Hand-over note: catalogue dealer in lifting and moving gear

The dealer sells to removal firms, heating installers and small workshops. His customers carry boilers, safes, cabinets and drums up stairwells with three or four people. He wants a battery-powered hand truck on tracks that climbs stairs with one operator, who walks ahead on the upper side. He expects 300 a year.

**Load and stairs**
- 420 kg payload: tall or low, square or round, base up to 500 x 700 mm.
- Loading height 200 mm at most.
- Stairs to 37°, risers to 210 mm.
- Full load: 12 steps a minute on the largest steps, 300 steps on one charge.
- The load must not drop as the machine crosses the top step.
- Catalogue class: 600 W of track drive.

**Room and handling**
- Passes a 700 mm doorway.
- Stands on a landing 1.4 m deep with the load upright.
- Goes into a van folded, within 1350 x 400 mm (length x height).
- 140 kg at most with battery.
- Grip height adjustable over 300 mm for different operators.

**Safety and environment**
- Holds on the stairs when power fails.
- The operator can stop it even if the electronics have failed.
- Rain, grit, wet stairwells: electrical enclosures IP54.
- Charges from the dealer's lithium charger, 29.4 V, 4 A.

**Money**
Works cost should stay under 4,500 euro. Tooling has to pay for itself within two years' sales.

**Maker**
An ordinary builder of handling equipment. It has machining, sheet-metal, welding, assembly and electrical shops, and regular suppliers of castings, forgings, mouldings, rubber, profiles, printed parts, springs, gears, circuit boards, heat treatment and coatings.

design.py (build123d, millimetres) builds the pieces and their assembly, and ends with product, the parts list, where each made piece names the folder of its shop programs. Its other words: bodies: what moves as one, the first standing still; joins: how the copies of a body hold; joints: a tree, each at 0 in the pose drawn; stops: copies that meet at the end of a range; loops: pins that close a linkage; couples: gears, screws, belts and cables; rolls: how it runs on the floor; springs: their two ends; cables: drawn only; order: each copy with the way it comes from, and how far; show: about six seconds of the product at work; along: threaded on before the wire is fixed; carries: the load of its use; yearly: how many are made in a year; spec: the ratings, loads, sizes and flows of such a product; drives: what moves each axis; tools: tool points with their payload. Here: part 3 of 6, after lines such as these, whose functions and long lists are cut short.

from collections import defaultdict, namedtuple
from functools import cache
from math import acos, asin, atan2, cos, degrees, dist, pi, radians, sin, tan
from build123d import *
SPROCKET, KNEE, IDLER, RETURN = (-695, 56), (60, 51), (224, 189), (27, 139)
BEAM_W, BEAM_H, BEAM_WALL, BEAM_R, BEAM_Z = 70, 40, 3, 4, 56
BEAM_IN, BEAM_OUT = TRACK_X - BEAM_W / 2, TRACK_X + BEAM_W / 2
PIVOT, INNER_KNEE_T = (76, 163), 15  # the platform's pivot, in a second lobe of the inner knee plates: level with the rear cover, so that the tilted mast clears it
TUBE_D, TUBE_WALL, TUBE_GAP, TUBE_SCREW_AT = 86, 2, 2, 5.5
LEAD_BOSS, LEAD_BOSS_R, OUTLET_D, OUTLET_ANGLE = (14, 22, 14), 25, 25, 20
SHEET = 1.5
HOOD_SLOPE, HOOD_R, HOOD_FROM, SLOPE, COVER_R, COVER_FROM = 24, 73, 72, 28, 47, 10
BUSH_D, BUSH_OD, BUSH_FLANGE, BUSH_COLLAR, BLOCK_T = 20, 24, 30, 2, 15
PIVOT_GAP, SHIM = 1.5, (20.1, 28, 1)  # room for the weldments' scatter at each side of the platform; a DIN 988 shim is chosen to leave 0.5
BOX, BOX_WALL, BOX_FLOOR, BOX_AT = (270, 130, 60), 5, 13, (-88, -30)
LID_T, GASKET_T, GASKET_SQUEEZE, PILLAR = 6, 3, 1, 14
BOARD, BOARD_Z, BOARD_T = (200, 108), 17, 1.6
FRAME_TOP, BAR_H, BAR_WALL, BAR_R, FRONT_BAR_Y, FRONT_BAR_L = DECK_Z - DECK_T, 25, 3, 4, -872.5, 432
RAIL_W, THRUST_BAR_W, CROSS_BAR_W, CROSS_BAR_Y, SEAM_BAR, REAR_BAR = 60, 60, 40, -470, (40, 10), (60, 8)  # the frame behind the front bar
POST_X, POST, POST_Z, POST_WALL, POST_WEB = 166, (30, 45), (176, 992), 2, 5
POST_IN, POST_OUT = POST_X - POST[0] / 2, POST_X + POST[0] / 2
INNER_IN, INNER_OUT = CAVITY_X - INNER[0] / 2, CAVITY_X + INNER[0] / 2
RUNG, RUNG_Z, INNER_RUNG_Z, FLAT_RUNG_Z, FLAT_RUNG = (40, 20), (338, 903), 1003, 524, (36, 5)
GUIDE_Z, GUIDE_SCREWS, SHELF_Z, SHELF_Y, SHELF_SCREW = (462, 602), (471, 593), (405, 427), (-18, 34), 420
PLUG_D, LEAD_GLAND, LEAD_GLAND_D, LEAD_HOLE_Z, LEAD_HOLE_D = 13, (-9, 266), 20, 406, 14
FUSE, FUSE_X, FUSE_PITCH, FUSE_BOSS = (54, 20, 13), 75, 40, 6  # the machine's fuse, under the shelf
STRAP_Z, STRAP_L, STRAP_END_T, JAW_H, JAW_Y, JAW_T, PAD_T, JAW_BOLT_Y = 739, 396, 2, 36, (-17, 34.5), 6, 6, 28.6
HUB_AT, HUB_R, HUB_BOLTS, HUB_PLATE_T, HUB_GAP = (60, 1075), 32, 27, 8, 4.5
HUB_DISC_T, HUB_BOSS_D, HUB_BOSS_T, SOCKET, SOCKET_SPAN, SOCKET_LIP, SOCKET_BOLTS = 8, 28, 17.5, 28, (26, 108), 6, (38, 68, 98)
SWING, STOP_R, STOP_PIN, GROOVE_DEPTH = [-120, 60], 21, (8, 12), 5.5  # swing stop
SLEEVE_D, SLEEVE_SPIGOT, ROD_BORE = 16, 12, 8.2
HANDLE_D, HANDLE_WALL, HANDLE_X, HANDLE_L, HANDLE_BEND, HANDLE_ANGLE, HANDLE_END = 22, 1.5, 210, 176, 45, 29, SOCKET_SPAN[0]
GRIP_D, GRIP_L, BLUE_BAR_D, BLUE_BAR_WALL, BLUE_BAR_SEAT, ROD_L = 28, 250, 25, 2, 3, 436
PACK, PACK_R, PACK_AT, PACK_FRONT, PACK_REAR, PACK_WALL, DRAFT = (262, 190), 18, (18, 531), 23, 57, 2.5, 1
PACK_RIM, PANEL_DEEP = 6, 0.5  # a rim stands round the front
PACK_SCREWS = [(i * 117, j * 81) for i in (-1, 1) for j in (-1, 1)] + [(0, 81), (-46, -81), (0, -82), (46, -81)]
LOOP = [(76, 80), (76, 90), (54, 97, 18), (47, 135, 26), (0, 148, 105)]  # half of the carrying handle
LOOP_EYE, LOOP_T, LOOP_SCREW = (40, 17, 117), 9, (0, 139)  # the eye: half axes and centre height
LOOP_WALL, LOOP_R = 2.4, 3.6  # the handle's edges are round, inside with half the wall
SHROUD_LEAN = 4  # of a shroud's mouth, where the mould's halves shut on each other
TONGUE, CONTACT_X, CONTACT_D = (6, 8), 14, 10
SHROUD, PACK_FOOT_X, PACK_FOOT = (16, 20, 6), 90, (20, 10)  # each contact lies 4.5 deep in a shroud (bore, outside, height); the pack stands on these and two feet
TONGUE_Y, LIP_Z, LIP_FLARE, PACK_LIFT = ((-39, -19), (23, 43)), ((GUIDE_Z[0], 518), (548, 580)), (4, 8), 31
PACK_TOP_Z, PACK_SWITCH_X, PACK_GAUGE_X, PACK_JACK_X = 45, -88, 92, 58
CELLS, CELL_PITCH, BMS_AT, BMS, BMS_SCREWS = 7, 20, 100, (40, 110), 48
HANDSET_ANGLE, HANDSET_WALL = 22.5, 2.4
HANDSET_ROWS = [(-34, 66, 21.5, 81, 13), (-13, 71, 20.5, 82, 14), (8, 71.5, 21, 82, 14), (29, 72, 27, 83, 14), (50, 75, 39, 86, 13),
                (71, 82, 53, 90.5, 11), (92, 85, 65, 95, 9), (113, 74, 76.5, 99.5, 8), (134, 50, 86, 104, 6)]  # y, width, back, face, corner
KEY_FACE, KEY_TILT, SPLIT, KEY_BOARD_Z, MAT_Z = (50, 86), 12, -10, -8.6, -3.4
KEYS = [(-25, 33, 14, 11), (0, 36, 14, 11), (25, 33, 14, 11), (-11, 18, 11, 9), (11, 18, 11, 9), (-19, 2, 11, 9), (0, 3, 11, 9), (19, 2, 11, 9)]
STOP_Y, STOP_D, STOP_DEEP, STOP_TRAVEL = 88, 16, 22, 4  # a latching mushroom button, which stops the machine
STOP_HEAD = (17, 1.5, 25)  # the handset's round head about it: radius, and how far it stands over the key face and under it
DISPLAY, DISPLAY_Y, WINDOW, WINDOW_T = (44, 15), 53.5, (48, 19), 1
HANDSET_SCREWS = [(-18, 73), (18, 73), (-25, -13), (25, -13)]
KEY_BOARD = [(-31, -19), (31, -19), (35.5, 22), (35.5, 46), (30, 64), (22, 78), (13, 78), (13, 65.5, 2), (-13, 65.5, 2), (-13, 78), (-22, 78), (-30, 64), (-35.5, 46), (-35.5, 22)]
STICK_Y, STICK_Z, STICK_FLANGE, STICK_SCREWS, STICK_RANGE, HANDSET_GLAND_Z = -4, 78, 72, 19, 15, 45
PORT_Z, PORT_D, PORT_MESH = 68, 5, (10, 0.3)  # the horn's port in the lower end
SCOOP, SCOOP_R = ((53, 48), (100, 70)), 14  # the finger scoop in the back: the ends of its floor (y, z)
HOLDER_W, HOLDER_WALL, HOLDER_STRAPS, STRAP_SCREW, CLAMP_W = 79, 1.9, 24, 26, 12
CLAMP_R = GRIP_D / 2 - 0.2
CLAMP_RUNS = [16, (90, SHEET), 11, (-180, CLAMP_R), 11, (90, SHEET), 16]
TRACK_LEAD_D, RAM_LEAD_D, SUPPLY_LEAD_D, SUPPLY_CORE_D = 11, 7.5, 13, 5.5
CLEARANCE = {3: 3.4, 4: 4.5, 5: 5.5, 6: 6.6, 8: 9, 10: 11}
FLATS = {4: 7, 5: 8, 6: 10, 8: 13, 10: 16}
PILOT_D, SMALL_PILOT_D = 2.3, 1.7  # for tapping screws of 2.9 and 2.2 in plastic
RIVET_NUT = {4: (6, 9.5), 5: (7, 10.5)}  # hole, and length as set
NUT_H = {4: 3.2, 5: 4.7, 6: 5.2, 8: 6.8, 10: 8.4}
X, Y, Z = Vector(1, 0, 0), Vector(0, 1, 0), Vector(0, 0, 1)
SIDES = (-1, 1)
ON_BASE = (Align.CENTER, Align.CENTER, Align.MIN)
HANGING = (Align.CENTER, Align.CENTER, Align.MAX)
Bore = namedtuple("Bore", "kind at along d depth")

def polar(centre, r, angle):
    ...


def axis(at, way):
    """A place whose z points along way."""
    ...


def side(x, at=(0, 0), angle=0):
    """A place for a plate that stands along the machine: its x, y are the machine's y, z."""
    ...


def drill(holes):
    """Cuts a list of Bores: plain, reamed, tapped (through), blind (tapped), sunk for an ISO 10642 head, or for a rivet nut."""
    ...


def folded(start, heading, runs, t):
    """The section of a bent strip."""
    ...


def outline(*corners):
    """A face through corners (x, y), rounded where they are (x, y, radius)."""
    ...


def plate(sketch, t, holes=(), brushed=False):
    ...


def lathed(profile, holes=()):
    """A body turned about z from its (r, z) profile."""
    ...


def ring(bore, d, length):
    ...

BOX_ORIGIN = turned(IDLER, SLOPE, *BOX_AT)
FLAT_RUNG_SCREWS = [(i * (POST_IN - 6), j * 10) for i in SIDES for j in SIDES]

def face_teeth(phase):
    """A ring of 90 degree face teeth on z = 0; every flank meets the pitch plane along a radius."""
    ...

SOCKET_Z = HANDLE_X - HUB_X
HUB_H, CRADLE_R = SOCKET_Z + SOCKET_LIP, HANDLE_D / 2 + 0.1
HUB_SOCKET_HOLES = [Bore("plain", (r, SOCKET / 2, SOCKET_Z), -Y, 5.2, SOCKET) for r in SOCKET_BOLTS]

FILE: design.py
def hub_face_holes(hand):
    """The clamp rod is screwed fast in the right hub; the left one runs on the sleeve, and holds the swing stop."""
    if hand > 0:
        return [Bore("tapped", (0, 0, HUB_BOSS_T), -Z, 8, HUB_BOSS_T)]
    return [Bore("reamed", (0, 0, HUB_BOSS_T), -Z, SLEEVE_D, HUB_BOSS_T), Bore("reamed", (-STOP_R, 0, HUB_DISC_T), -Z, STOP_PIN[0] - 0.03, HUB_DISC_T)]


def hub_levels():
    """The hub's outline at its disc, its boss and its socket."""
    near, far = SOCKET_SPAN
    socket = outline((near, -SOCKET / 2), (far, -SOCKET / 2), (far, SOCKET / 2), (near, SOCKET / 2))
    disc = Circle(HUB_R) + socket
    return fillet([v for v in disc.vertices() if near < v.X < far - 1], 5.2), Circle(HUB_BOSS_D / 2), socket


def handle_hub(hand):
    (disc, boss, socket), teeth = hub_levels(), face_teeth(0)
    with BuildPart() as p:
        extrude(disc, HUB_DISC_T, dir=Z)
        if hand > 0:
            add(Rot(180, 0, 0) * teeth)
        extrude(boss, HUB_BOSS_T, dir=Z)
        extrude(socket, HUB_H, dir=Z)
        with BuildSketch(Plane.YZ.offset(SOCKET_SPAN[0])):
            with Locations((0, SOCKET_Z + 10)):
                SlotCenterToCenter(20, 2 * CRADLE_R, rotation=90)
        extrude(amount=SOCKET_SPAN[1], mode=Mode.SUBTRACT)
        drill(hub_face_holes(hand) + HUB_SOCKET_HOLES)
    return p.part


def make_left_hub():
    return handle_hub(-1)


def make_right_hub():
    return handle_hub(1)


HANDLE_HOLES = [Bore("plain", (s * HANDLE_X, r, HANDLE_D / 2), -Z, 5.2, HANDLE_D) for s in SIDES for r in SOCKET_BOLTS]


def make_handle():
    with BuildPart() as p:
        with BuildLine() as path:
            FilletPolyline((-HANDLE_X, HANDLE_END), (-HANDLE_X, HANDLE_L), (HANDLE_X, HANDLE_L), (HANDLE_X, HANDLE_END), radius=HANDLE_BEND)
        with BuildSketch(Plane((-HANDLE_X, HANDLE_END, 0), z_dir=Y)):
            Circle(HANDLE_D / 2)
            Circle(HANDLE_D / 2 - HANDLE_WALL, mode=Mode.SUBTRACT)
        sweep(path=path.line)
        drill(HANDLE_HOLES)
    return p.part


def make_tube_plug():
    r, ribs = HANDLE_D / 2, HANDLE_D / 2 - HANDLE_WALL + 0.045
    return lathed([(0, -8), (ribs - 0.6, -8), (ribs, -6.5), (ribs, 0), (r, 0), (r, 5, 3), (0, 5)])


def make_grip():
    return ring(HANDLE_D, GRIP_D, GRIP_L)


BLUE_BAR_L = 2 * (INNER_OUT + BLUE_BAR_SEAT)


def make_blue_bar():
    return ring(BLUE_BAR_D - 2 * BLUE_BAR_WALL, BLUE_BAR_D, BLUE_BAR_L)


def make_clamp_lever():
    with BuildPart() as p:
        add(lathed([(0, 30), (6, 30), (9, 27), (9, 8), (7, 6), (7, 0), (4, 0), (4, 15), (0, 15)]))
        with BuildSketch(Plane.YZ.offset(6)):
            with Locations((0, 23)):
                RectangleRounded(11, 10, 3)
        with BuildSketch(Plane.YZ.offset(64)):
            with Locations((0, 36)):
                RectangleRounded(8, 8, 3)
        loft()
    return p.part


EYE_SHANK = 25


def make_eye_bolt():
    """DIN 580, M8, with a long shank."""
    with BuildPart() as p:
        add(lathed([(0, -EYE_SHANK), (3.4, -EYE_SHANK), (4, 0.6 - EYE_SHANK), (4, 0), (10, 0), (10, 3), (6, 6), (0, 6)]))
        with Locations((0, 0, 18.5)):
            Torus(14, 4, rotation=(0, 90, 0))
    return p.part


# ======== Battery and its dock. A shell has z = 0 at the parting, and y up.

TAPER = tan(radians(DRAFT))
PILOT_DEPTH, SCREW_SEAT = 9, 2.5


def drafted(shape, depth, start=0):
    """A loft from shape(inset) at start, which narrows by the draft over depth."""
    return Solid.make_loft([(Pos(0, 0, z) * shape(z * TAPER)).faces()[0].outer_wire() for z in (start, depth)], True)


def pack_body(depth, wall=0):
    body = drafted(lambda d: RectangleRounded(PACK[0] - 2 * (d + wall), PACK[1] - 2 * (d + wall), PACK_R - d - wall), depth - wall)
    return body.fillet(3.5 - wall, body.faces().sort_by(Axis.Z)[-1].edges())


def loop_half(wall):
    """The carrying handle, or the room that lies wall inside it."""
    (a, b, y), rim = LOOP_EYE, outline(*LOOP, *[(-c[0], *c[1:]) for c in LOOP[-2::-1]])
    outer = drafted(lambda d: Face(rim.outer_wire().offset_2d(-wall - d - 0.01)), LOOP_T - wall)
    opening = drafted(lambda d: Pos(0, y) * Ellipse(a + wall + d, b + wall + d), LOOP_T - wall)
    loop = (outer - opening).solid()
    return loop.fillet(LOOP_R - wall, [e for e in loop.faces().sort_by(Axis.Z)[-1].edges() if e.center().Y > LOOP[1][1]])

@cache
def carry_loop():
    """Half of the carrying handle, and the room that cores it out from the parting."""
    above = Pos(0, PACK[1] / 2 - 1.5, 0) * Box(200, 100, 40, align=(Align.CENTER, Align.MIN, Align.CENTER))
    return loop_half(0) & above, (loop_half(LOOP_WALL) & (Pos(0, -3) * above)) - Pos(*LOOP_SCREW) * Cone(5, 5.2, LOOP_T, align=ON_BASE)


def taper_pin(r, z0, z1, way=1):
    """A boss or a core pin: radius r at z0, growing by the draft (or shrinking) toward z1."""
    return Pos(0, 0, z0) * Cone(r, r + way * (z1 - z0) * TAPER, z1 - z0, align=ON_BASE)


def pack_feet(depth, wall=0):
    """The bottom wall bulges out into a foot near each end."""
    (wide, short), y = PACK_FOOT, PACK_FOOT[0] / 2 - SHROUD[2] - PACK[1] / 2
    foot = drafted(lambda d: RectangleRounded(wide - 2 * (d + wall), wide - 2 * (d + wall), 4.5 - d - wall), depth - short - wall)
    return [Pos(s * PACK_FOOT_X, y) * foot for s in SIDES]


SHROUD_MOUTH = Plane((0, -PACK[1] / 2 - SHROUD[2], 0), x_dir=X, z_dir=(0, *polar((0, 0), 1, -SHROUD_LEAN)))


def shrouds(d, way, sunk):
    """Half rounds about both contacts, from so deep in the bottom wall to their leaning mouths; they slope by the draft, one way or the other."""
    upper = Box(PACK[0], 2 * PACK[1], d, align=ON_BASE)
    rounds = [(axis((s * CONTACT_X, sunk - PACK[1] / 2, 0), (0, -1, way * TAPER)) * Cylinder(d / 2, sunk + SHROUD[2] + 1, align=ON_BASE)) & upper for s in SIDES]
    return [half.split(SHROUD_MOUTH) for half in rounds] if way > 0 else rounds


def pack_shell(depth):
    """What both shells share: wall, handle, feet, notches and shrouds for the contacts, and ribs that hold the cell block."""
    half = CELLS * CELL_PITCH / 2 + 0.3
    body, room, (loop, loop_room) = pack_body(depth), pack_body(depth, PACK_WALL), carry_loop()
    feet, feet_room, shroud, shroud_room = pack_feet(depth), pack_feet(depth, PACK_WALL), shrouds(SHROUD[1], 1, 1), shrouds(SHROUD[0], -1, 0.15)
    rib = extrude(Pos(0, 0, depth - PACK_WALL) * Rectangle(24, 1.6), 8, dir=-Z, taper=DRAFT)
    with BuildPart() as p:
        add([body, loop, *feet, *shroud])
        add([room, loop_room, *feet_room, *shroud_room], mode=Mode.SUBTRACT)
        with Locations([Rot(0, 0, a) * Pos(s * 56, half + 0.8) for a in (0, 90, 180, 270) for s in SIDES]):
            add(rib)
        drill([Bore("plain", (s * CONTACT_X, -PACK[1] / 2 - 1, 0), Y, CONTACT_D, 5) for s in SIDES])
    return p.part


def make_battery_front():
    shell = pack_shell(PACK_FRONT)
    boss, well = taper_pin(5, 0, PACK_FRONT - 1), taper_pin(3.1, SCREW_SEAT, PACK_FRONT + 1)
    tongues = [extrude(Pos(PACK[0] / 2 + TONGUE[0] / 2 - 0.5, (low + high) / 2) * Rectangle(TONGUE[0] + 1, high - low), TONGUE[1], taper=DRAFT)
               - extrude(Pos(PACK[0] / 2 + 1.9, (low + high) / 2) * Rectangle(3.4, high - low - 5), TONGUE[1] - 2.4, taper=DRAFT) for low, high in TONGUE_Y]
    panel = extrude(Pos(0, 0, PACK_FRONT) * RectangleRounded(PACK[0] - 2 * PACK_RIM, PACK[1] - 2 * PACK_RIM, PACK_R - PACK_RIM), -PANEL_DEEP, taper=20)
    with BuildPart() as p:
        add([shell, *tongues, *(tongue.mirror(Plane.YZ) for tongue in tongues)])
        add(panel, mode=Mode.SUBTRACT)
        with Locations(PACK_SCREWS):
            add(boss)
        with Locations(*PACK_SCREWS, LOOP_SCREW):
            add(well, mode=Mode.SUBTRACT)
            Cylinder(1.6, SCREW_SEAT, align=ON_BASE, mode=Mode.SUBTRACT)
    return p.part


def pack_top(x):
    """A place on the rear shell's drafted top wall, with z outward."""
    return axis((x, PACK[1] / 2 - PACK_TOP_Z * TAPER, PACK_TOP_Z), (0, 1, TAPER))


PACK_TOP_PARTS = ((-PACK_SWITCH_X, 14), (-PACK_GAUGE_X, 14), (-PACK_JACK_X, 12))
PACK_TOP_HOLES = [Bore("plain", tuple(pack_top(x).position), (0, -1, -TAPER), d, PACK_WALL + 1) for x, d in PACK_TOP_PARTS]
BMS_Z = PACK_REAR - PACK_WALL - 8
BMS_POSTS, FUSE_POSTS = [(-BMS_AT, s * BMS_SCREWS) for s in SIDES], [(BMS_AT, s * FUSE_PITCH / 2) for s in SIDES]  # the pack's own fuse lies opposite the board


def battery_rear_moulding():
    shell = pack_shell(PACK_REAR)
    boss, core, post = taper_pin(4, 0, PACK_REAR - 1), taper_pin(2, PILOT_DEPTH + 2, PACK_REAR + 1), taper_pin(3, BMS_Z, PACK_REAR - 1)
    with BuildPart() as p:
        add(shell)
        with Locations(PACK_SCREWS):
            add(boss)
            add(core, mode=Mode.SUBTRACT)
            Cylinder(PILOT_D / 2, PILOT_DEPTH, align=ON_BASE, mode=Mode.SUBTRACT)
        with Locations(BMS_POSTS + FUSE_POSTS):
            add(post)
        drill([Bore("plain", (*at, BMS_Z), Z, PILOT_D, 8.5) for at in BMS_POSTS + FUSE_POSTS] + [Bore("plain", (*LOOP_SCREW, 0), Z, PILOT_D, 7.5)])
    return p.part


def make_battery_rear():
    moulding = battery_rear_moulding()
    with BuildPart() as p:
        add(moulding)
        drill(PACK_TOP_HOLES)
    return p.part


def make_cell_block():
    size, length = CELLS * CELL_PITCH, PACK_FRONT + PACK_REAR - 2 * PACK_WALL
    with BuildPart() as p:
        with Locations((0, 0, 0), (0, 0, length - 11)):
            Box(size, size, 11, align=ON_BASE)
        with Locations((0, 0, 11)):
            with GridLocations(CELL_PITCH, CELL_PITCH, CELLS, CELLS):
                Cylinder(9.2, length - 22, align=ON_BASE)
    return p.part


def make_protection_board():
    with BuildPart() as p:
        Box(*BMS, BOARD_T, align=HANGING)
        Box(BMS[0] - 4, 80, 9, align=HANGING)
        drill([Bore("plain", (0, s * BMS_SCREWS, 0), -Z, 3.2, BOARD_T) for s in SIDES])
    return p.part


def panel_part(d, head, depth):
    """A round snap-in part: bezel and head above the wall, barb and body under it."""
    r = d / 2
    return lathed([(0, head), (r - 2.5, head), (r - 2, 1.2), (r + 1.5, 1), (r + 1.5, 0), (r - 0.05, 0), (r - 0.05, -PACK_WALL - 0.1), (r + 0.4, -PACK_WALL - 0.1), (r - 1, -7), (r - 1, -depth), (0, -depth)])


def make_battery_switch():
    return panel_part(14, 8, 20)


def make_battery_gauge():
    return panel_part(14, 2, 16)


def make_charge_socket():
    return panel_part(12, 2, 16)


def make_contact_socket():
    r = CONTACT_D / 2
    return lathed([(3, -1.5), (r + 1.5, -1.5), (r + 1.5, 0), (r, 0), (r, PACK_WALL + 0.2), (r + 1.5, PACK_WALL + 0.2), (r + 1.5, 4), (r - 0.5, 4), (r - 0.5, 16), (0, 16), (0, 12), (3, 12)])


STUD_L, STUD_BOSS = 20, 9
COLLAR_H = PACK_AT[1] - PACK[1] / 2 - 1.5 - SHELF_Z[1]  # the battery stands on the pins' collars


def make_contact_pin():
    return lathed([(0, -STUD_L), (3.4, -STUD_L), (4, 0.6 - STUD_L), (4, -STUD_BOSS), (5.5, -STUD_BOSS), (5.5, 0), (7.5, 0), (7.5, COLLAR_H), (2.98, COLLAR_H), (2.98, 18), (2, 19.5), (0, 19.5)])


GUIDE_Y, GUIDE_DEEP = (FLAT_RUNG[1] - POST[1] / 2, PACK_AT[0] + 6), POST_IN - PACK[0] / 2 - 0.5
GROOVE_AT, GROOVE_Y, GROOVE_W = GUIDE_DEEP - TONGUE[0], PACK_AT[0] - TONGUE[1] / 2, TONGUE[1] + 0.6


def guide_outline(hand):
    (low, high), toe, crest = GUIDE_Z, -11 * hand, -GUIDE_DEEP * hand
    return outline((0, low), (toe, low, 4), (crest, low + 18, 4), (crest, high - 18, 4), (toe, high, 4), (0, high))


def guide_holes(hand):
    return ([Bore("plain", (0, 0, z), -hand * X, 6, 8) for z in GUIDE_SCREWS]
            + [Bore("plain", (hand * (x - POST_IN), GUIDE_Y[0], FLAT_RUNG_Z + z), Y, PILOT_D, 10) for x, z in FLAT_RUNG_SCREWS if x > 0])


def guide_lips():
    """The two lips behind the groove, in (y, z); their tops are flared."""
    front, rear, (wide, long) = GROOVE_Y + GROOVE_W / 2, GUIDE_Y[1], LIP_FLARE
    return [outline((front, low), (rear, low), (rear, high), (front + wide, high), (front, high - long)) for low, high in LIP_Z]


def battery_guide(hand):
    """Its origin is on the post's inner face; the battery's tongues are pushed against its ledge, and drop behind its lips."""
    front, (low, high) = GROOVE_Y - GROOVE_W / 2, GUIDE_Z
    room = outline((front, low), (GUIDE_Y[1], low), (GUIDE_Y[1], high), (front, high)) - guide_lips()
    with BuildPart() as p:
        extrude(Plane.XZ.offset(-GUIDE_Y[1]) * guide_outline(hand), GUIDE_Y[1] - GUIDE_Y[0], dir=-Y)
        extrude(Plane.YZ.offset(-hand * GROOVE_AT) * room, TONGUE[0], dir=-hand * X, mode=Mode.SUBTRACT)
        drill(guide_holes(hand))
    return p.part


def make_left_guide():
    return battery_guide(-1)


def make_right_guide():
    return battery_guide(1)


SHELF_END, SHELF_WALL = 3.4, 2.5
SHELF_CORNER_R, NUT_SEAT_W = SHELF_WALL / 2, 10  # the corners inside the ends and about the studs' bosses are round, but for a flat seat behind each nut
FUSE_Z, FUSE_SCREWS = SHELF_Z[1] - SHELF_WALL - FUSE_BOSS, [(FUSE_X + s * FUSE_PITCH / 2, PACK_AT[0]) for s in SIDES]
SHELF_HOLES = [Bore("plain", (s * POST_IN, 0, SHELF_SCREW), -s * X, CLEARANCE[5], SHELF_END + 0.3) for s in SIDES]


def shelf_body(end=0, wall=0):
    with BuildPart() as p:
        with BuildSketch(Plane.XY.offset(SHELF_Z[0])):
            with Locations((0, sum(SHELF_Y) / 2)):
                Rectangle(2 * (POST_IN - end), SHELF_Y[1] - SHELF_Y[0] - 2 * wall)
        extrude(amount=SHELF_Z[1] - SHELF_Z[0] - wall, taper=0.5)
        fillet(p.faces().sort_by(Axis.Z)[-1].edges().filter_by(Axis.X), 6 - wall)
    return p.part


def shelf_room():
    room = shelf_body(SHELF_END, SHELF_WALL)
    ends = room.faces().sort_by(Axis.X)
    corners = [e for end in (ends[0], ends[-1]) for e in end.edges().sort_by(Axis.Z)[1:]]
    return room.fillet(SHELF_CORNER_R, corners) + (room & Box(2 * POST_IN, NUT_SEAT_W, SHELF_Z[1], align=ON_BASE))


def lead_arch():
    """The notch in each end of the shelf, over the lead's bush."""
    with BuildSketch(Plane.YZ) as s:
        with BuildLine():
            arch = CenterArc((0, LEAD_HOLE_Z), LEAD_HOLE_D / 2 + 1.5, 5, 170)
            Polyline(arch @ 1, (-LEAD_HOLE_D / 2 - 1.7, SHELF_Z[0]), (LEAD_HOLE_D / 2 + 1.7, SHELF_Z[0]), arch @ 0)
        make_face()
    return s.sketch


def shelf_moulding():
    high, body, room, arch = SHELF_Z[1], shelf_body(), shelf_room(), lead_arch()
    with BuildPart() as p:
        add(body)
        add(room, mode=Mode.SUBTRACT)
        with Locations([(s * CONTACT_X, PACK_AT[0], high - STUD_BOSS) for s in SIDES]):
            Cone(8, 8.15, STUD_BOSS - 1, align=ON_BASE)
            fillet(p.edges(Select.LAST).filter_by(GeomType.CIRCLE).group_by(Axis.Z)[-1], SHELF_CORNER_R)
            Cone(5.75, 5.6, STUD_BOSS, align=ON_BASE, mode=Mode.SUBTRACT)
        with Locations([(*at, FUSE_Z) for at in FUSE_SCREWS]):
            Cone(3, 3.1, FUSE_BOSS + 1, align=ON_BASE)
            Cylinder(PILOT_D / 2, FUSE_BOSS + 1.2, align=ON_BASE, mode=Mode.SUBTRACT)
        extrude(arch, POST_IN, both=True, mode=Mode.SUBTRACT)
    return p.part


def make_battery_shelf():
    moulding = shelf_moulding()
    with BuildPart() as p:
        add(moulding)
        drill(SHELF_HOLES)
    return p.part


# ======== Handset. KEY_PLANE lies on the key face; the shells part parallel to it.

KEY_PLANE = Pos(0, *KEY_FACE) * Rot(KEY_TILT, 0, 0)
STICK_POSTS = [(i * STICK_SCREWS, STICK_Y + j * STICK_SCREWS) for i in SIDES for j in SIDES]
CATCH_X, CATCH_AT, CATCH_TOP, CATCH_RAMP = 34.7, (-1, 54.5), (12, 1.5), 30  # the holder's beads and their dimples slope all round
HANDSET_SEAT, INSERT_SEAT = -11.5, Pos(0, 106, 72.6) * Rot(28, 0, 0)


@cache
def handset_body(wall=0):
    last, (size, up, deep) = len(HANDSET_ROWS) - 1, STOP_HEAD
    head = lathed([(0, wall - deep), (size - wall, wall - deep, 3), (size - wall, up - wall, 1), (0, up - wall)])
    with BuildPart() as p:
        for k, (y, w, back, face, r) in enumerate(HANDSET_ROWS):
            with BuildSketch(Plane((0, y + wall * ((k == 0) - (k == last)), 0), x_dir=X, z_dir=-Y)):
                with Locations((0, (back + face) / 2)):
                    RectangleRounded(w - 2.1 * wall, face - back - 2.2 * wall, r - wall)
        loft()
        add(KEY_PLANE * Pos(0, STOP_Y) * head)
    return p.part


def key_layer(low, high):
    return KEY_PLANE * Pos(0, 0, low) * Box(200, 400, high - low, align=ON_BASE)


def key_caps(grow):
    return [Pos(x, y) * SlotOverall(w + 2 * grow, h + 2 * grow) for x, y, w, h in KEYS]


def mat_outline():
    return outline((-27, -5, 4), (27, -5, 4), (34.5, 27, 5), (34.5, 44, 5), (27.5, 65, 4), (-27.5, 65, 4), (-34.5, 44, 5), (-34.5, 27, 5))


def stop_hole():
    return Pos(0, STOP_Y) * Circle(STOP_D / 2 + 0.15)


def window_outline(grow=0):
    return Pos(0, DISPLAY_Y) * RectangleRounded(WINDOW[0] + 2 * grow, WINDOW[1] + 2 * grow, 2.5 + grow)


def catch(s, x):
    """A bead, or its dimple, on side s, whose crest stands at x."""
    high = HOLDER_W / 2 - 1 - x
    return extrude(Plane.YZ.offset(s * x) * Pos(*CATCH_AT) * Rectangle(*CATCH_TOP), high, dir=s * X, taper=CATCH_RAMP - 90)


def make_handset_top():
    shell = (handset_body() - handset_body(HANDSET_WALL)) & key_layer(SPLIT, 40)
    caps, mat, window = [*key_caps(0.3), stop_hole()], mat_outline(), Pos(0, DISPLAY_Y) * RectangleRounded(DISPLAY[0] + 0.4, DISPLAY[1] + 0.4, 1.5)
    seat = window_outline(0.2)
    with BuildPart() as p:
        add(shell)
        extrude(KEY_PLANE * Pos(0, 0, MAT_Z + 1) * mat, 1.2)
        extrude(KEY_PLANE * Pos(0, 0, MAT_Z + 1) * mat, -3, mode=Mode.SUBTRACT)
        with Locations([KEY_PLANE * Pos(*at, KEY_BOARD_Z + BOARD_T) for at in HANDSET_SCREWS]):
            Cylinder(3, 5.5, align=ON_BASE)
            Cylinder(SMALL_PILOT_D / 2, 5.6, align=ON_BASE, mode=Mode.SUBTRACT)
        with Locations([(*at, STICK_FLANGE) for at in STICK_POSTS]):
            Cylinder(3, 8.5, align=ON_BASE)
            Cylinder(PILOT_D / 2, 7.8, align=ON_BASE, mode=Mode.SUBTRACT)
        for cut in (*caps, window):
            extrude(KEY_PLANE * cut, 4, both=True, mode=Mode.SUBTRACT)
        extrude(KEY_PLANE * Pos(0, 0, -WINDOW_T) * seat, 3, mode=Mode.SUBTRACT)
        drill([Bore("plain", (0, STICK_Y, 90), -Z, 42.6, 16), Bore("plain", (0, HANDSET_ROWS[0][0], PORT_Z), Y, PORT_D, HANDSET_WALL + 1)])
    return p.part


def make_handset_bottom():
    body = handset_body()
    shell = (body - handset_body(HANDSET_WALL)) & key_layer(-90, SPLIT)
    bosses = [(KEY_PLANE * Pos(*at, KEY_BOARD_Z) * Cylinder(4.4, 60, align=HANGING)) & handset_body(1) for at in HANDSET_SCREWS]
    recess = extrude(outline((-14, 52, 2), (14, 52, 2), (14, 80, 20), (0, 101, 6), (-14, 80, 20)), 76, dir=Z) - Pos(0, 0, 1.3) * body
    along, length = Vector(0, *SCOOP[1]) - Vector(0, *SCOOP[0]), dist(*SCOOP)
    trough = axis((0, *SCOOP[0]), along) * Pos(0, SCOOP_R)
    lining = (trough * Pos(0, 0, -HANDSET_WALL) * Cylinder(SCOOP_R + HANDSET_WALL, length + 2 * HANDSET_WALL, align=ON_BASE)) & handset_body(1)
    scoop, dimples = trough * Cylinder(SCOOP_R, length, align=ON_BASE), [catch(s, CATCH_X) for s in SIDES]
    with BuildPart() as p:
        add([shell, *bosses, lining])
        add([recess, scoop, *dimples], mode=Mode.SUBTRACT)
        with Locations(INSERT_SEAT):
            Cylinder(5, 6, align=ON_BASE)
            Cylinder(2.5, 9.6, mode=Mode.SUBTRACT)
        with Locations([KEY_PLANE * Pos(*at, HANDSET_SEAT) for at in HANDSET_SCREWS]):
            Cylinder(3, 60, align=HANGING, mode=Mode.SUBTRACT)
            Cylinder(1.3, 10, align=ON_BASE, mode=Mode.SUBTRACT)
        drill([Bore("plain", (0, HANDSET_ROWS[0][0], HANDSET_GLAND_Z), Y, 12.2, HANDSET_WALL + 1)])
    return p.part


def make_port_mesh():
    return plate(Circle(PORT_MESH[0] / 2), PORT_MESH[1])


def make_key_mat():
    caps, mat = key_caps(0), mat_outline()
    rim = mat - Face(mat.outer_wire().offset_2d(-1.2))
    with BuildPart() as p:
        extrude(Pos(0, 0, MAT_Z) * mat, 1)
        extrude(Pos(0, 0, MAT_Z) * rim, KEY_BOARD_Z + BOARD_T - MAT_Z)
        for cap in caps:
            extrude(Pos(0, 0, MAT_Z) * cap, 4.6)
        fillet(p.edges().group_by(Axis.Z)[-1], 0.8)
        with Locations([(x, y, MAT_Z) for x, y, _, _ in KEYS]):
            Cylinder(1.5, 1.9, align=HANGING)
        with Locations((0, DISPLAY_Y, MAT_Z)):
            Box(DISPLAY[0] + 1, DISPLAY[1] + 1, 4, mode=Mode.SUBTRACT)
    return p.part


def key_board_outline():
    return outline(*KEY_BOARD)


def make_handset_board():
    return plate(key_board_outline(), BOARD_T, [Bore("plain", (*at, BOARD_T), -Z, 3.2, BOARD_T) for at in HANDSET_SCREWS])


def make_display():
    with BuildPart() as p:
        with BuildSketch():
            RectangleRounded(*DISPLAY, 1.5)
        extrude(amount=-KEY_BOARD_Z - BOARD_T - WINDOW_T - 0.4)
    return p.part


def make_display_window():
    return plate(window_outline(), WINDOW_T)


def make_stop_switch():
    """Its yellow bezel is sealed onto the handset's head, whose face is z = 0."""
    r, well = STOP_D / 2, -2 - STOP_TRAVEL
    return lathed([(0, -STOP_DEEP), (r - 0.5, -STOP_DEEP), (r - 0.5, -8), (r, -8), (r, 0), (16, 0), (16, 2), (6.05, 2), (6.05, well), (0, well)])


def make_stop_nut():
    return hexagon(19, 3) - Cylinder(STOP_D / 2, 10)


def make_stop_button():
    low = STOP_TRAVEL + 3
    return lathed([(0, -2), (6, -2), (6, low), (15, low), (15, low + 6, 4), (0, low + 8)])


def make_joystick():
    """Base, flange and gaiter, about the stick's pivot."""
    flange = STICK_FLANGE - STICK_Z
    with BuildPart() as p:
        with Locations((0, 0, flange)):
            Box(2 * STICK_SCREWS + 7, 2 * STICK_SCREWS + 7, 2, align=HANGING)
        add(lathed([(0, -30), (13, -30), (13, flange), (21, flange), (21, 7), (14, 11), (19, 14), (12, 18), (16, 21), (11, 25), (0, 25)]))
        Sphere(6.05, mode=Mode.SUBTRACT)
        Cone(3.3, 10.6, 25, align=ON_BASE, mode=Mode.SUBTRACT)
        drill([Bore("plain", (x, y - STICK_Y, flange), -Z, 3.2, 2) for x, y in STICK_POSTS])
    return p.part


def make_joystick_knob():
    with BuildPart() as p:
        add(lathed([(0, 0), (3, 0), (3, 29), (19, 25), (19, 27.5), (8, 38, 10), (8.5, 66, 7), (0, 66)]))
        Sphere(6)
    return p.part


HOLDER_IN = HOLDER_W / 2 - HOLDER_WALL


def make_handset_holder():
    """A pocket on the grip, with the handset's gland in its notch. Its thin sides give 0.6 as their beads ride in or out, at about 35 N."""
    back, foot, beads = GRIP_D / 2, HANDSET_ROWS[0][0], [catch(s, CATCH_X + 0.3) for s in SIDES]
    with BuildPart() as p:
        extrude(Plane.YZ * outline((foot - 3, back, 3), (33, back, 4), (51, 33, 2), (46, 40), (22, 82, 5), (foot - 3, 82, 4)), HOLDER_W / 2, both=True)
        extrude(Plane.YZ * outline((foot, 19.6), (14, 19.6), (30, 23), (52, 38.5), (52, 90), (foot, 90)), HOLDER_IN, both=True, mode=Mode.SUBTRACT)
        add(beads)
        with BuildSketch(Plane.XZ.offset(-foot)):
            with Locations((0, HANDSET_GLAND_Z + 30)):
                SlotCenterToCenter(60, 21, rotation=90)
        extrude(amount=4, mode=Mode.SUBTRACT)
        drill([Bore("plain", (i * HOLDER_STRAPS, j * STRAP_SCREW, back), Z, 5, 5) for i in SIDES for j in SIDES])
    return p.part


CLAMP_START = ((-CLAMP_R - 2 * SHEET - CLAMP_RUNS[0], -GRIP_D / 2), 0)


def make_holder_strap():
    with BuildPart() as p:
        extrude(folded(*CLAMP_START, CLAMP_RUNS, SHEET), CLAMP_W / 2, both=True)
        drill([Bore("plain", (s * STRAP_SCREW, -GRIP_D / 2, 0), Y, CLEARANCE[4], SHEET) for s in SIDES])
    return p.part


# ======== Standard parts

def hexagon(flats, height, z=0):
    return Pos(0, 0, z) * extrude(RegularPolygon(flats / 2, 6, major_radius=False), height)


@cache
def standard(name):
    """A screw, nut or washer, by its name in the shop's list."""
    kind, size = name.split()
    d, length = (*map(float, size.lstrip("M").split("x")), 0)[:2]
    r, tip = d / 2, min(0.12 * d, 0.6)
    shank = [(0, -length), (r - tip, -length), (r, tip - length)]
    if kind == "ISO4762":
        head = {3: 5.5, 4: 7, 5: 8.5, 6: 10, 8: 13}[d] / 2
        return lathed(shank + [(r, 0), (head, 0), (head, 0.9 * d), (head - 0.1 * d, d), (0, d)]) - hexagon(0.8 * d, d, 0.45 * d)
    if kind == "ISO7380":
        head, high = {3: 5.7, 4: 7.6, 5: 9.5, 6: 10.5, 8: 14, 10: 17.5}[d] / 2, 0.55 * d
        return lathed(shank + [(r, 0), (head, 0), (head, 0.15 * high), (0.8 * head, 0.65 * high), (0.42 * head, high), (0, high)]) - hexagon(0.6 * d, d, 0.4 * high)
    if kind == "ISO10642":
        return lathed(shank + [(r, -0.62 * d), (1.12 * d, 0), (0, 0)]) - hexagon(0.62 * d, d, -0.44 * d)
    if kind == "ISO4017":
        return lathed(shank + [(r, 0), (0, 0)]) + hexagon(FLATS[d], 0.65 * d)
    if kind in ("ISO4026", "ROD"):
        screw = lathed(shank + [(r, 0), (0, 0)])
        return screw - hexagon(d / 2, d, -0.6 * d) if kind == "ISO4026" else screw
    if kind == "TAPPING":
        return lathed([(0, -length), (0.3, -length), (r, 0.8 * d - length), (r, 0), (0.95 * d, 0), (0.95 * d, 0.48 * d), (0.62 * d, 0.83 * d), (0, 0.83 * d)])
    if kind == "ISO4032":
        return hexagon(FLATS[d], NUT_H[d]) - Cylinder(r, 4 * d)
    if kind == "ISO10511":
        return hexagon(FLATS[d], NUT_H[d]) + Cylinder(0.46 * FLATS[d], {4: 5, 5: 6.2, 10: 11.4}[d], align=ON_BASE) - Cylinder(r, 4 * d)
    if kind == "DIN1587":
        dome = 0.475 * FLATS[d]
        return hexagon(FLATS[d], 0.8 * d) + lathed([(0, 0), (dome, 0), (dome, 2 * d, dome - 0.2), (0, 2 * d)]) - Cylinder(r, 1.2 * d, align=ON_BASE)
    if kind == "ISO7089":
        return ring(*{8: (8.4, 16, 1.6), 10: (10.5, 20, 2)}[d])
    if kind == "ORING":
        return Torus(r + length / 2, length / 2)
    if kind == "ISO2338":
        return lathed([(0, 0), (0.8 * r, 0), (r, 0.2 * r), (r, length - 0.2 * r), (0.8 * r, length), (0, length)])
    if kind == "DIN137":
        return ring(d + 0.3, 2 * d, 0.5)
    if kind == "INSERT":
        return lathed([(r, 0), (r + 0.5, 0), (r + 0.5, -length), (r, -length)])
    if kind == "DIN6799":
        outside, thick = {3.2: (7, 0.6), 12: (23, 1.3)}[d]
        return ring(d, outside, thick) - Pos(outside / 2, 0) * Box(outside, 0.84 * d, 4)
    if kind == "GLAND":
        flats, high = {12: (15, 22), 20: (24, 27)}[d]
        nut = 0.56 * flats
        return lathed([(0, -8), (r, -8), (r, 5.5), (nut, 5.5), (nut, high - 6), (r, high), (0, high)]) + hexagon(flats, 3.5) - Cylinder(r - 3, 60)


def make_bearing_ring(bearing, inner):
    bore, outside, width, between = bearing
    return ring(bore, between, width) if inner else ring(between + 0.1, outside, width)


NUT_THREAD = 4.5  # a rivet nut's thread begins so far under its head


def rivet_nut(d, wall=BEAM_WALL):
    """A rivet nut with a small countersunk head, as set behind the wall."""
    r, length = RIVET_NUT[d][0] / 2, RIVET_NUT[d][1]
    return lathed([(d / 2, -length), (r, -length), (r, -NUT_THREAD), (r + 0.8, -wall - 0.7), (r + 0.8, -wall), (r, -wall), (r, -0.5), (r + 0.5, 0),
                   (d / 2 + 0.3, 0), (d / 2 + 0.3, -NUT_THREAD), (d / 2, -NUT_THREAD)])


def make_hole_plug():
    r = PLUG_D / 2 + 0.25
    return lathed([(0, -POST_WALL), (r - 0.5, -POST_WALL), (r, -1.5), (r, 0), (r + 1, 0), (r, 0.7), (0, 1)])


def make_lead_bush():
    r = LEAD_HOLE_D / 2 + 0.045
    return lathed([(6, -POST_WEB), (r - 0.3, -POST_WEB), (r, 1 - POST_WEB), (r, 0), (r + 1, 0), (r + 1, 1), (6, 1)])


def make_blanking_plug():
    r = LEAD_GLAND_D / 2
    return lathed([(0, -6), (r - 0.5, -6), (r, -5.5), (r, 0), (r + 2, 0), (r + 1.5, 1.5), (0, 1.5)])


def make_grommet():
    """It is slit, to go round the lead once the plug has passed the hole. Its lips follow the tube, whose axis lies along x."""
    along_tube, r = side(-20, (0, -TUBE_D / 2)), OUTLET_D / 2
    wall = along_tube * ring(TUBE_D - 2 * TUBE_WALL, TUBE_D, 40) - Cylinder(r, 20)
    lips = along_tube * ring(TUBE_D - 2 * TUBE_WALL - 3, TUBE_D + 4, 40)
    with BuildPart() as p:
        Cylinder(r + 2.5, 20)
        add(lips, mode=Mode.INTERSECT)
        add(wall, mode=Mode.SUBTRACT)
        Cylinder(TRACK_LEAD_D / 2, 20, mode=Mode.SUBTRACT)
    return p.part


def make_gland_nut():
    return hexagon(15, 4) - Cylinder(6, 10)


# ======== Where the copies stand

PLACES, BODIES, RIVETED = defaultdict(list), {"chassis": []}, []
RIVET_NUTS = {4: "Small rivet nut", 5: "Large rivet nut"}


def put(name, body, *places):
    for at in places:
        PLACES[name].append(at)
        BODIES.setdefault(body, []).append(f"{name}-{len(PLACES[name])}")


def screwed(name, body, tube, d, grip, *places):
    """Screws that pass so much grip, each into a rivet nut in the tube."""
    put(name, body, *places)
    for at in places:
        put(RIVET_NUTS[d], body, at * Pos(0, 0, -grip))
        RIVETED.append([BODIES[body][-1], tube, "crimp"])


def inboard(s, x, t):
    """Where a plate begins that reaches from x to x + t on side s."""
    return x if s > 0 else -x - t


def ram_place(ram, pin):
    return axis((ram.x, *ram.foot), (0, pin[0] - ram.foot[0], pin[1] - ram.foot[1]))


HAND = {-1: "left", 1: "right"}
ROLLERS = {"knee roller": KNEE, "idler": IDLER, "return roller": RETURN}
BOX_PLACE = Pos(0, *BOX_ORIGIN) * Rot(SLOPE, 0, 0)
LID_PLACE = BOX_PLACE * Pos(0, 0, BOX[2] + GASKET_T - GASKET_SQUEEZE)
SENSOR_Z = FRAME_TOP - REAR_BAR[1]
HANDLE_PLACE = Pos(0, *HUB_AT) * Rot(HANDLE_ANGLE, 0, 0)
HANDSET_PLACE = Plane((0, *polar(HUB_AT, HANDLE_L, HANDLE_ANGLE)), x_dir=-X, z_dir=(0, *polar((0, 0), 1, HANDSET_ANGLE))).location
KEY_PLACE = HANDSET_PLACE * KEY_PLANE
STOP_PLACE = KEY_PLACE * Pos(0, STOP_Y, STOP_HEAD[1])
PACK_FRONT_PLACE, PACK_REAR_PLACE = (Plane((0, *PACK_AT), x_dir=s * X, z_dir=-s * Y).location for s in (1, -1))
FLIP, TO_X = Rot(180, 0, 0), Rot(0, 90, 0)
STRAP_Y = JAW_Y[1] + RUNG[1] / 2
PIVOT_LUG_X = BEAM_IN - INNER_KNEE_T - PIVOT_GAP - BUSH_COLLAR - BLOCK_T
